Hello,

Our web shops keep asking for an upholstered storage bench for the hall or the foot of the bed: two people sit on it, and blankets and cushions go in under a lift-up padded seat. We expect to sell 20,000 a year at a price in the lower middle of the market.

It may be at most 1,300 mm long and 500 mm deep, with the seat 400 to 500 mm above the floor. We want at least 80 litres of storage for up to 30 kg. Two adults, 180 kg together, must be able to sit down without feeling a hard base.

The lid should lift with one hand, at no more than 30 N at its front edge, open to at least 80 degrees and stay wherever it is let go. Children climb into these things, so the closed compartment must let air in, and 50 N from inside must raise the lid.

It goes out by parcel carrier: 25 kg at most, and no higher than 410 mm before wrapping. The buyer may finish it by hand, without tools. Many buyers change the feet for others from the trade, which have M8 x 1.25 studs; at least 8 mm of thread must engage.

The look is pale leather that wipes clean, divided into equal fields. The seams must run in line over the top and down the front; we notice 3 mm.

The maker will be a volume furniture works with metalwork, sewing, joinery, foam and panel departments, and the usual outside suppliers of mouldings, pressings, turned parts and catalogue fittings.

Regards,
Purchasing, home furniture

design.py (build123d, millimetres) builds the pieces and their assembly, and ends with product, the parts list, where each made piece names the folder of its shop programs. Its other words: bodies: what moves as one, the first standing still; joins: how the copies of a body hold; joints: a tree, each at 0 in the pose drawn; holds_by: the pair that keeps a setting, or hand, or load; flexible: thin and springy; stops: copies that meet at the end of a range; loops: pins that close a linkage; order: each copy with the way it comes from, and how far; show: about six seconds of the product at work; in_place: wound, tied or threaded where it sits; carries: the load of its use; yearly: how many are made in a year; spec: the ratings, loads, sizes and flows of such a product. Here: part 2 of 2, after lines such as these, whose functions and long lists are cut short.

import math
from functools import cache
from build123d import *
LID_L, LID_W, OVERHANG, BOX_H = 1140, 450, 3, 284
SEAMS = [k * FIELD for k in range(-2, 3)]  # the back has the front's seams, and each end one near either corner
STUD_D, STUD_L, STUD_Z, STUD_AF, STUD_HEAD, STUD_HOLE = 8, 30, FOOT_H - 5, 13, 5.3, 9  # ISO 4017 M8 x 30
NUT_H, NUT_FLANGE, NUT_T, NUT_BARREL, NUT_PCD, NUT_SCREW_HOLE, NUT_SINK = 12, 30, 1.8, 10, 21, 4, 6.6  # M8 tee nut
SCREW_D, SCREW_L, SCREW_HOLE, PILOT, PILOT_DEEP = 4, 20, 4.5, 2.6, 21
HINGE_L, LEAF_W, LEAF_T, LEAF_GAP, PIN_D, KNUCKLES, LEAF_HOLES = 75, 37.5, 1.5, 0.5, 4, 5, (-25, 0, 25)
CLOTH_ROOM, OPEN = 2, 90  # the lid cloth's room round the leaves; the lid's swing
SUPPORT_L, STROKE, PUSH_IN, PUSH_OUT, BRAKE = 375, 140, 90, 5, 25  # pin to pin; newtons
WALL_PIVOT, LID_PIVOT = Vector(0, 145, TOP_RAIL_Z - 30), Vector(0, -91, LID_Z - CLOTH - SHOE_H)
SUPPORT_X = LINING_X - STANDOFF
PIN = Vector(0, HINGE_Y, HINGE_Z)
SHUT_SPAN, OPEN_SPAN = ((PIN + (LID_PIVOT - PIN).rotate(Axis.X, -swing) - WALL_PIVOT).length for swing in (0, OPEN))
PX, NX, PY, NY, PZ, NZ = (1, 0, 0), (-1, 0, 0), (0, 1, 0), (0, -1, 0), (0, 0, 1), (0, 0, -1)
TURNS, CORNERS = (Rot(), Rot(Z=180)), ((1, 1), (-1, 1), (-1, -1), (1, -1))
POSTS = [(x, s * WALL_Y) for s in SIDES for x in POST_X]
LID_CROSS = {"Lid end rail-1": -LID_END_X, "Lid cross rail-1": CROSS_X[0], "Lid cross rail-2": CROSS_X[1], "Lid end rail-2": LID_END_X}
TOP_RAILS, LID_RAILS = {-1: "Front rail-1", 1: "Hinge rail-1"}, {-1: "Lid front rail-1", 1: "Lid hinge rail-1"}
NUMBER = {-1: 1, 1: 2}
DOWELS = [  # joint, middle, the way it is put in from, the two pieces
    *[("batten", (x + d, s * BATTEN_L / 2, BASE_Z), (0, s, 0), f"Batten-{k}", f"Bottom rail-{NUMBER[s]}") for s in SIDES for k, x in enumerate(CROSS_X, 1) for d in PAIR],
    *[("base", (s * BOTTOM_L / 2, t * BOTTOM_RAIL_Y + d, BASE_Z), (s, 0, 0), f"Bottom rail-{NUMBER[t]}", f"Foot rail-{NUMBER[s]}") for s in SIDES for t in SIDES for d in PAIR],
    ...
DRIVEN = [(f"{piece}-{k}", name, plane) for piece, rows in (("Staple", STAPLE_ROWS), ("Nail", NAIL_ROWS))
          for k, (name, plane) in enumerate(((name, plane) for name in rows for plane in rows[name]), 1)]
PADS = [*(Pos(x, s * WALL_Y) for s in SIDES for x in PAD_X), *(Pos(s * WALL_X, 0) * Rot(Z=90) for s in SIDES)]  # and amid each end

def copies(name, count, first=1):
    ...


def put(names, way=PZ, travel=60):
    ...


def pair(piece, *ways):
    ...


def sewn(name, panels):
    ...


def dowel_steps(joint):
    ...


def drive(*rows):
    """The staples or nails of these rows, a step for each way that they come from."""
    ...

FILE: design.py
def made(material, finish, *names, **more):
    return {name: {"folder": name.lower().replace(" ", "_"), "material": material, "finish": finish, **more} for name in names}


HINGE = {"bought": "back-flap hinge 75 x 75 x 1.5, swaged, steel, 3 screws a leaf", "material": "zinc steel", "finish": "zinc steel"}

SUPPORT = {"bought": f"spring lid support with adjustable brake and end stop, length {SUPPORT_L}, stroke {STROKE}, push {PUSH_IN} N in to {PUSH_OUT} N out, brake {BRAKE} N",
           "material": "zinc steel", "finish": "zinc steel"}
LID_WOOD = [*LID_RAILS.values(), *LID_CROSS]
STAY_SIDES = {-1: "left", 1: "right"}
# The panels in the order in which they are sewn: round the box, round the lid, and along the top
SLEEVE = [name for n in (1, 2) for name in (f"End cover-{n}", f"Left field-{n}", *copies("Wall field", 4, first=4 * n - 3), f"Right field-{n}")]
BORDER = [name for n in (1, 2) for name in (f"End border-{n}", *copies("Border field", 4, first=4 * n - 3))]
TOP = ["Top end field-1", *copies("Top field", 4), "Top end field-2"]
TELESCOPES = copies("Support tube", 2) + copies("Support plunger", 2)
LID = [*LID_WOOD, "Seat board-1", "Seat foam-1", "Wadding-1", *TOP, *BORDER, *copies("Twine", len(SEAMS)), "Lid cloth-1", *copies("Rim pad", len(PADS)),
       *copies("Moving leaf", 3), *copies("Hinge screw", 9, first=10), *copies("Support shoe", 2), *copies("Stay screw", 4, first=9),
       *[f"Dowel-{k}" for k, d in enumerate(DOWELS, 1) if d[0] == "lid"], *[copy for copy, name, _ in DRIVEN if name.startswith("lid")]]
HINGES_OPEN = {"aside": dict.fromkeys(copies("Fixed leaf", 3), (0, LEAF_W, 0))}
LID_OPEN = {"aside": dict.fromkeys(LID + TELESCOPES, (0, 0, LID_W))}

product = {
    "name": "Upholstered storage bench",
    "yearly": 20000,
    "pieces": {
        **made("pine", "pine", "Batten", "Bottom rail", "Foot rail", "Post", "Front rail", "Hinge rail", "End rail", "Lid front rail", "Lid hinge rail", "Lid end rail", "Lid cross rail"),
        **made("plywood", "plywood", "Floor", "Long skin", "End skin", "Seat board"),
        **made("foam", "#e8e2c8 foam", "Long foam", "End foam", "Corner foam", "Seat foam"),  # flexible polyurethane of FOAM_DENSITY, with which the bench weighs 18 kg
        **made("leather", "#d3cbb9 leather", "Wall field", "Left field", "Right field", "End cover", "Top field", "Top end field", "Border field", "End border"),  # polyurethane faux leather
        **made("felt", "white felt", "Wadding"),  # polyester fleece
        **made("felt", "black felt", "Rim pad"),
        **made("fabric", "black fabric", "Lining", "End lining", "Dust cover", "Lid cloth"),  # polyester nonwoven, which doesn't fray
        **made("PP", "#26272b plastic", "Foot"),
        **{f"Support {part}": SUPPORT | {"grams": grams} for part, grams in (("plate", 60), ("tube", 130), ("plunger", 110), ("shoe", 40))},
        "Fixed leaf": HINGE,
        "Moving leaf": HINGE,
        "Hinge screw": {"bought": "WOOD 4x20"},
        "Nut screw": {"bought": "WOOD 3.5x16"},
        "Stay screw": {"bought": "pan-head wood screw 4 x 20", "material": "zinc steel", "finish": "zinc steel", "threads": [{"male": True, "d": SCREW_D, "pitch": -1.8, "from": [0, 0, 0], "to": [0, 0, -SCREW_L]}]},
        "Foot stud": {"bought": "hexagon bolt M8 x 30, ISO 4017", "material": "zinc steel", "finish": "zinc steel", "threads": [{"male": True, "d": STUD_D, "pitch": 1.25, "from": [0, 0, STUD_Z], "to": [0, 0, STUD_Z + STUD_L]}]},
        "Tee nut": {"bought": "screw-on tee nut M8 x 12, flange 30, steel", "material": "mild steel", "finish": "zinc steel", "grams": 11.4, "threads": [{"male": False, "d": STUD_D, "pitch": 1.25, "from": [0, 0, NUT_T - NUT_H], "to": [0, 0, NUT_T]}]},
        "Twine": {"bought": "tufting twine 1.5 mm, nylon", "material": "nylon cord", "finish": "white cord", "grams": 0.15, "flexible": True},
        "Nail": {"bought": "nail 1.6 x 25, flat head 3.8, steel", "material": "mild steel wire", "finish": "bright steel", "grams": 0.41},
        "Dowel": {"bought": "wood dowel 8 x 30, beech, fluted", "material": "beech", "finish": "beech", "grams": 1.0},
        "Staple": {"bought": "staple 80/10, crown 12.8 x leg 10, upholstery", "material": "zinc steel", "finish": "zinc steel", "grams": 0.15},
    },
    "bodies": {
        "box": ["Floor-1"],
        "lid": LID,
        **{f"{side} {part}": [f"Support {part}-{NUMBER[s]}"] for s, side in STAY_SIDES.items() for part in ("tube", "plunger")},
    },
    "joins": [
        *[[f"Dowel-{k}", piece, "glue"] for k, d in enumerate(DOWELS, 1) for piece in d[3:]],
        *[[a, b, "glue"] for a, b in dict.fromkeys(d[3:] for d in DOWELS)],
        *[["Floor-1", f"{rail}-{n}", "glue"] for rail in ("Bottom rail", "Foot rail", "Batten") for n in (1, 2)],
        *[[f"Long skin-{n}", piece, "glue"] for s, n in NUMBER.items() for piece in (TOP_RAILS[s], f"Bottom rail-{n}", f"Long foam-{n}", *copies("Post", 4, first=4 * n - 3))],
        *[[f"End skin-{n}", piece, "glue"] for n in (1, 2) for piece in (f"End rail-{n}", f"Foot rail-{n}", f"End foam-{n}", f"Post-{3 * n - 2}", f"Post-{3 * n + 2}")],
        *[[f"Corner foam-{k}", f"Long foam-{NUMBER[sy]}", "glue"] for k, (_, sy) in enumerate(CORNERS, 1)],
        *[[a, b, "sew"] for panels in (SLEEVE + SLEEVE[:1], BORDER + BORDER[:1], TOP) for a, b in zip(panels, panels[1:])],
        *[[a, b, "sew"] for a, b in zip(TOP + TOP[-2:0:-1], BORDER)],
        *[[twine, field, "sew"] for twine, field in zip(copies("Twine", len(SEAMS)), TOP)],
        ["Lining-1", "Floor-1", "glue"], *[["Lining-1", end, "sew"] for end in copies("End lining", 2)],
        *[[pad, "Lid cloth-1", "glue"] for pad in copies("Rim pad", len(PADS))],
        *[["Seat board-1", piece, "glue"] for piece in (*LID_WOOD, "Seat foam-1")], ["Wadding-1", "Seat foam-1", "glue"],
        *[[f"Foot-{k}", f"Foot stud-{k}", "overmould"] for k in range(1, 5)],
    ],
    "joints": [
        {"name": "lid", "type": "hinge", "on": "box", "moves": "lid", "at": PIN, "axis": NX, "range": [0, OPEN]},
        *[{"name": f"{side} pivot", "type": "hinge", "on": "box", "moves": f"{side} tube", "at": WALL_PIVOT + (s * SUPPORT_X, 0, 0), "axis": NX} for s, side in STAY_SIDES.items()],
        *[{"name": f"{side} support", "type": "slide", "on": f"{side} tube", "moves": f"{side} plunger", "at": LID_PIVOT + (s * SUPPORT_X, 0, 0), "axis": (LID_PIVOT - WALL_PIVOT).normalized(),
           "range": [0, OPEN_SPAN - SHUT_SPAN], "holds_by": [f"Support tube-{NUMBER[s]}", f"Support plunger-{NUMBER[s]}"]} for s, side in STAY_SIDES.items()],
    ],
    "loops": [{"between": [f"{side} plunger", "lid"], "at": LID_PIVOT + (s * SUPPORT_X, 0, 0), "axis": PX} for s, side in STAY_SIDES.items()],
    "stops": [{"joint": "lid", "at": 0, "between": ["Rim pad-1", "Left field-1"]},
              *[{"joint": "lid", "at": OPEN, "between": [f"Support plunger-{n}", f"Support tube-{n}"]} for n in (1, 2)]],

    "order": [
        put(copies("Batten", 2)), *dowel_steps("batten"), put("Bottom rail-1", NY), put("Bottom rail-2", PY),
        *dowel_steps("base"), put("Foot rail-1", NX), put("Foot rail-2", PX), put(copies("Tee nut", 4)), put(copies("Nut screw", 12)), put("Floor-1"), *drive("floor"),
        *dowel_steps("post foot"), put(copies("Post", len(POSTS))), *dowel_steps("post head"),
        {"group": "top frame", "steps": [put(copies("End rail", 2)), *dowel_steps("top"), put("Front rail-1", NY), put("Hinge rail-1", PY)]}, put("@top frame"),
        *pair("End skin", NX, PX), *pair("Long skin", NY, PY), *drive("skins"),
        *pair("End foam", NX, PX), *pair("Long foam", NY, PY), put(copies("Corner foam", 4)),
        # The covers go on with their edges open, and are folded round the wood as they are stapled
        sewn("sleeve", SLEEVE), put("@sleeve", PZ, BOX_H + 20), *drive("rim", "base"),
        sewn("lining", ["Lining-1", *copies("End lining", 2)]), put("@lining", PZ, BOX_H), *drive("lining"), put("Dust cover-1", NZ), *drive("dust cover"),
        {"group": "lid", "steps": [
            put(list(LID_CROSS)), *dowel_steps("lid"), put("Lid front rail-1", NY), put("Lid hinge rail-1", PY), put("Seat board-1"), *drive("lid board"), put("Seat foam-1"),
            put("Wadding-1", PZ, 100), sewn("lid cover", BORDER + TOP), put("@lid cover", PZ, 100), {"put": copies("Twine", len(SEAMS)), "in_place": "threaded"},
            *drive("lid twine", "lid cover"), put("Lid cloth-1", NZ), *drive("lid cloth"), put(copies("Rim pad", len(PADS)), NZ),
            put(copies("Fixed leaf", 3) + copies("Moving leaf", 3), NZ), put(copies("Hinge screw", 9, first=10), NZ, 30) | HINGES_OPEN,
            put(copies("Support plate", 2) + TELESCOPES + copies("Support shoe", 2), NZ), put(copies("Stay screw", 4, first=9), NZ, 30)]},
        put("@lid", PZ, 200), put(copies("Hinge screw", 9), PZ, 30) | LID_OPEN,
        put(copies("Stay screw", 4), PX, 30) | LID_OPEN, put(copies("Stay screw", 4, first=5), NX, 30) | LID_OPEN,
        *[step for k in range(1, 5) for step in ({"group": f"foot {k}", "steps": [put(f"Foot stud-{k}"), put(f"Foot-{k}", NZ)]}, put(f"@foot {k}", NZ, 30))],
    ],
    "show": [{"move": {"lid": OPEN}, "seconds": 2.5}, {"move": {"lid": OPEN}, "seconds": 1}, {"move": {"lid": 0}, "seconds": 2.5}],
    "carries": [{"on": TOP, "newtons": 1960}],  # two sitters, on the shut lid only
    "spec": {"size": [LID_L, LID_W, 450], "loads": [{"joint": "lid", "newtons": 150}]},
}
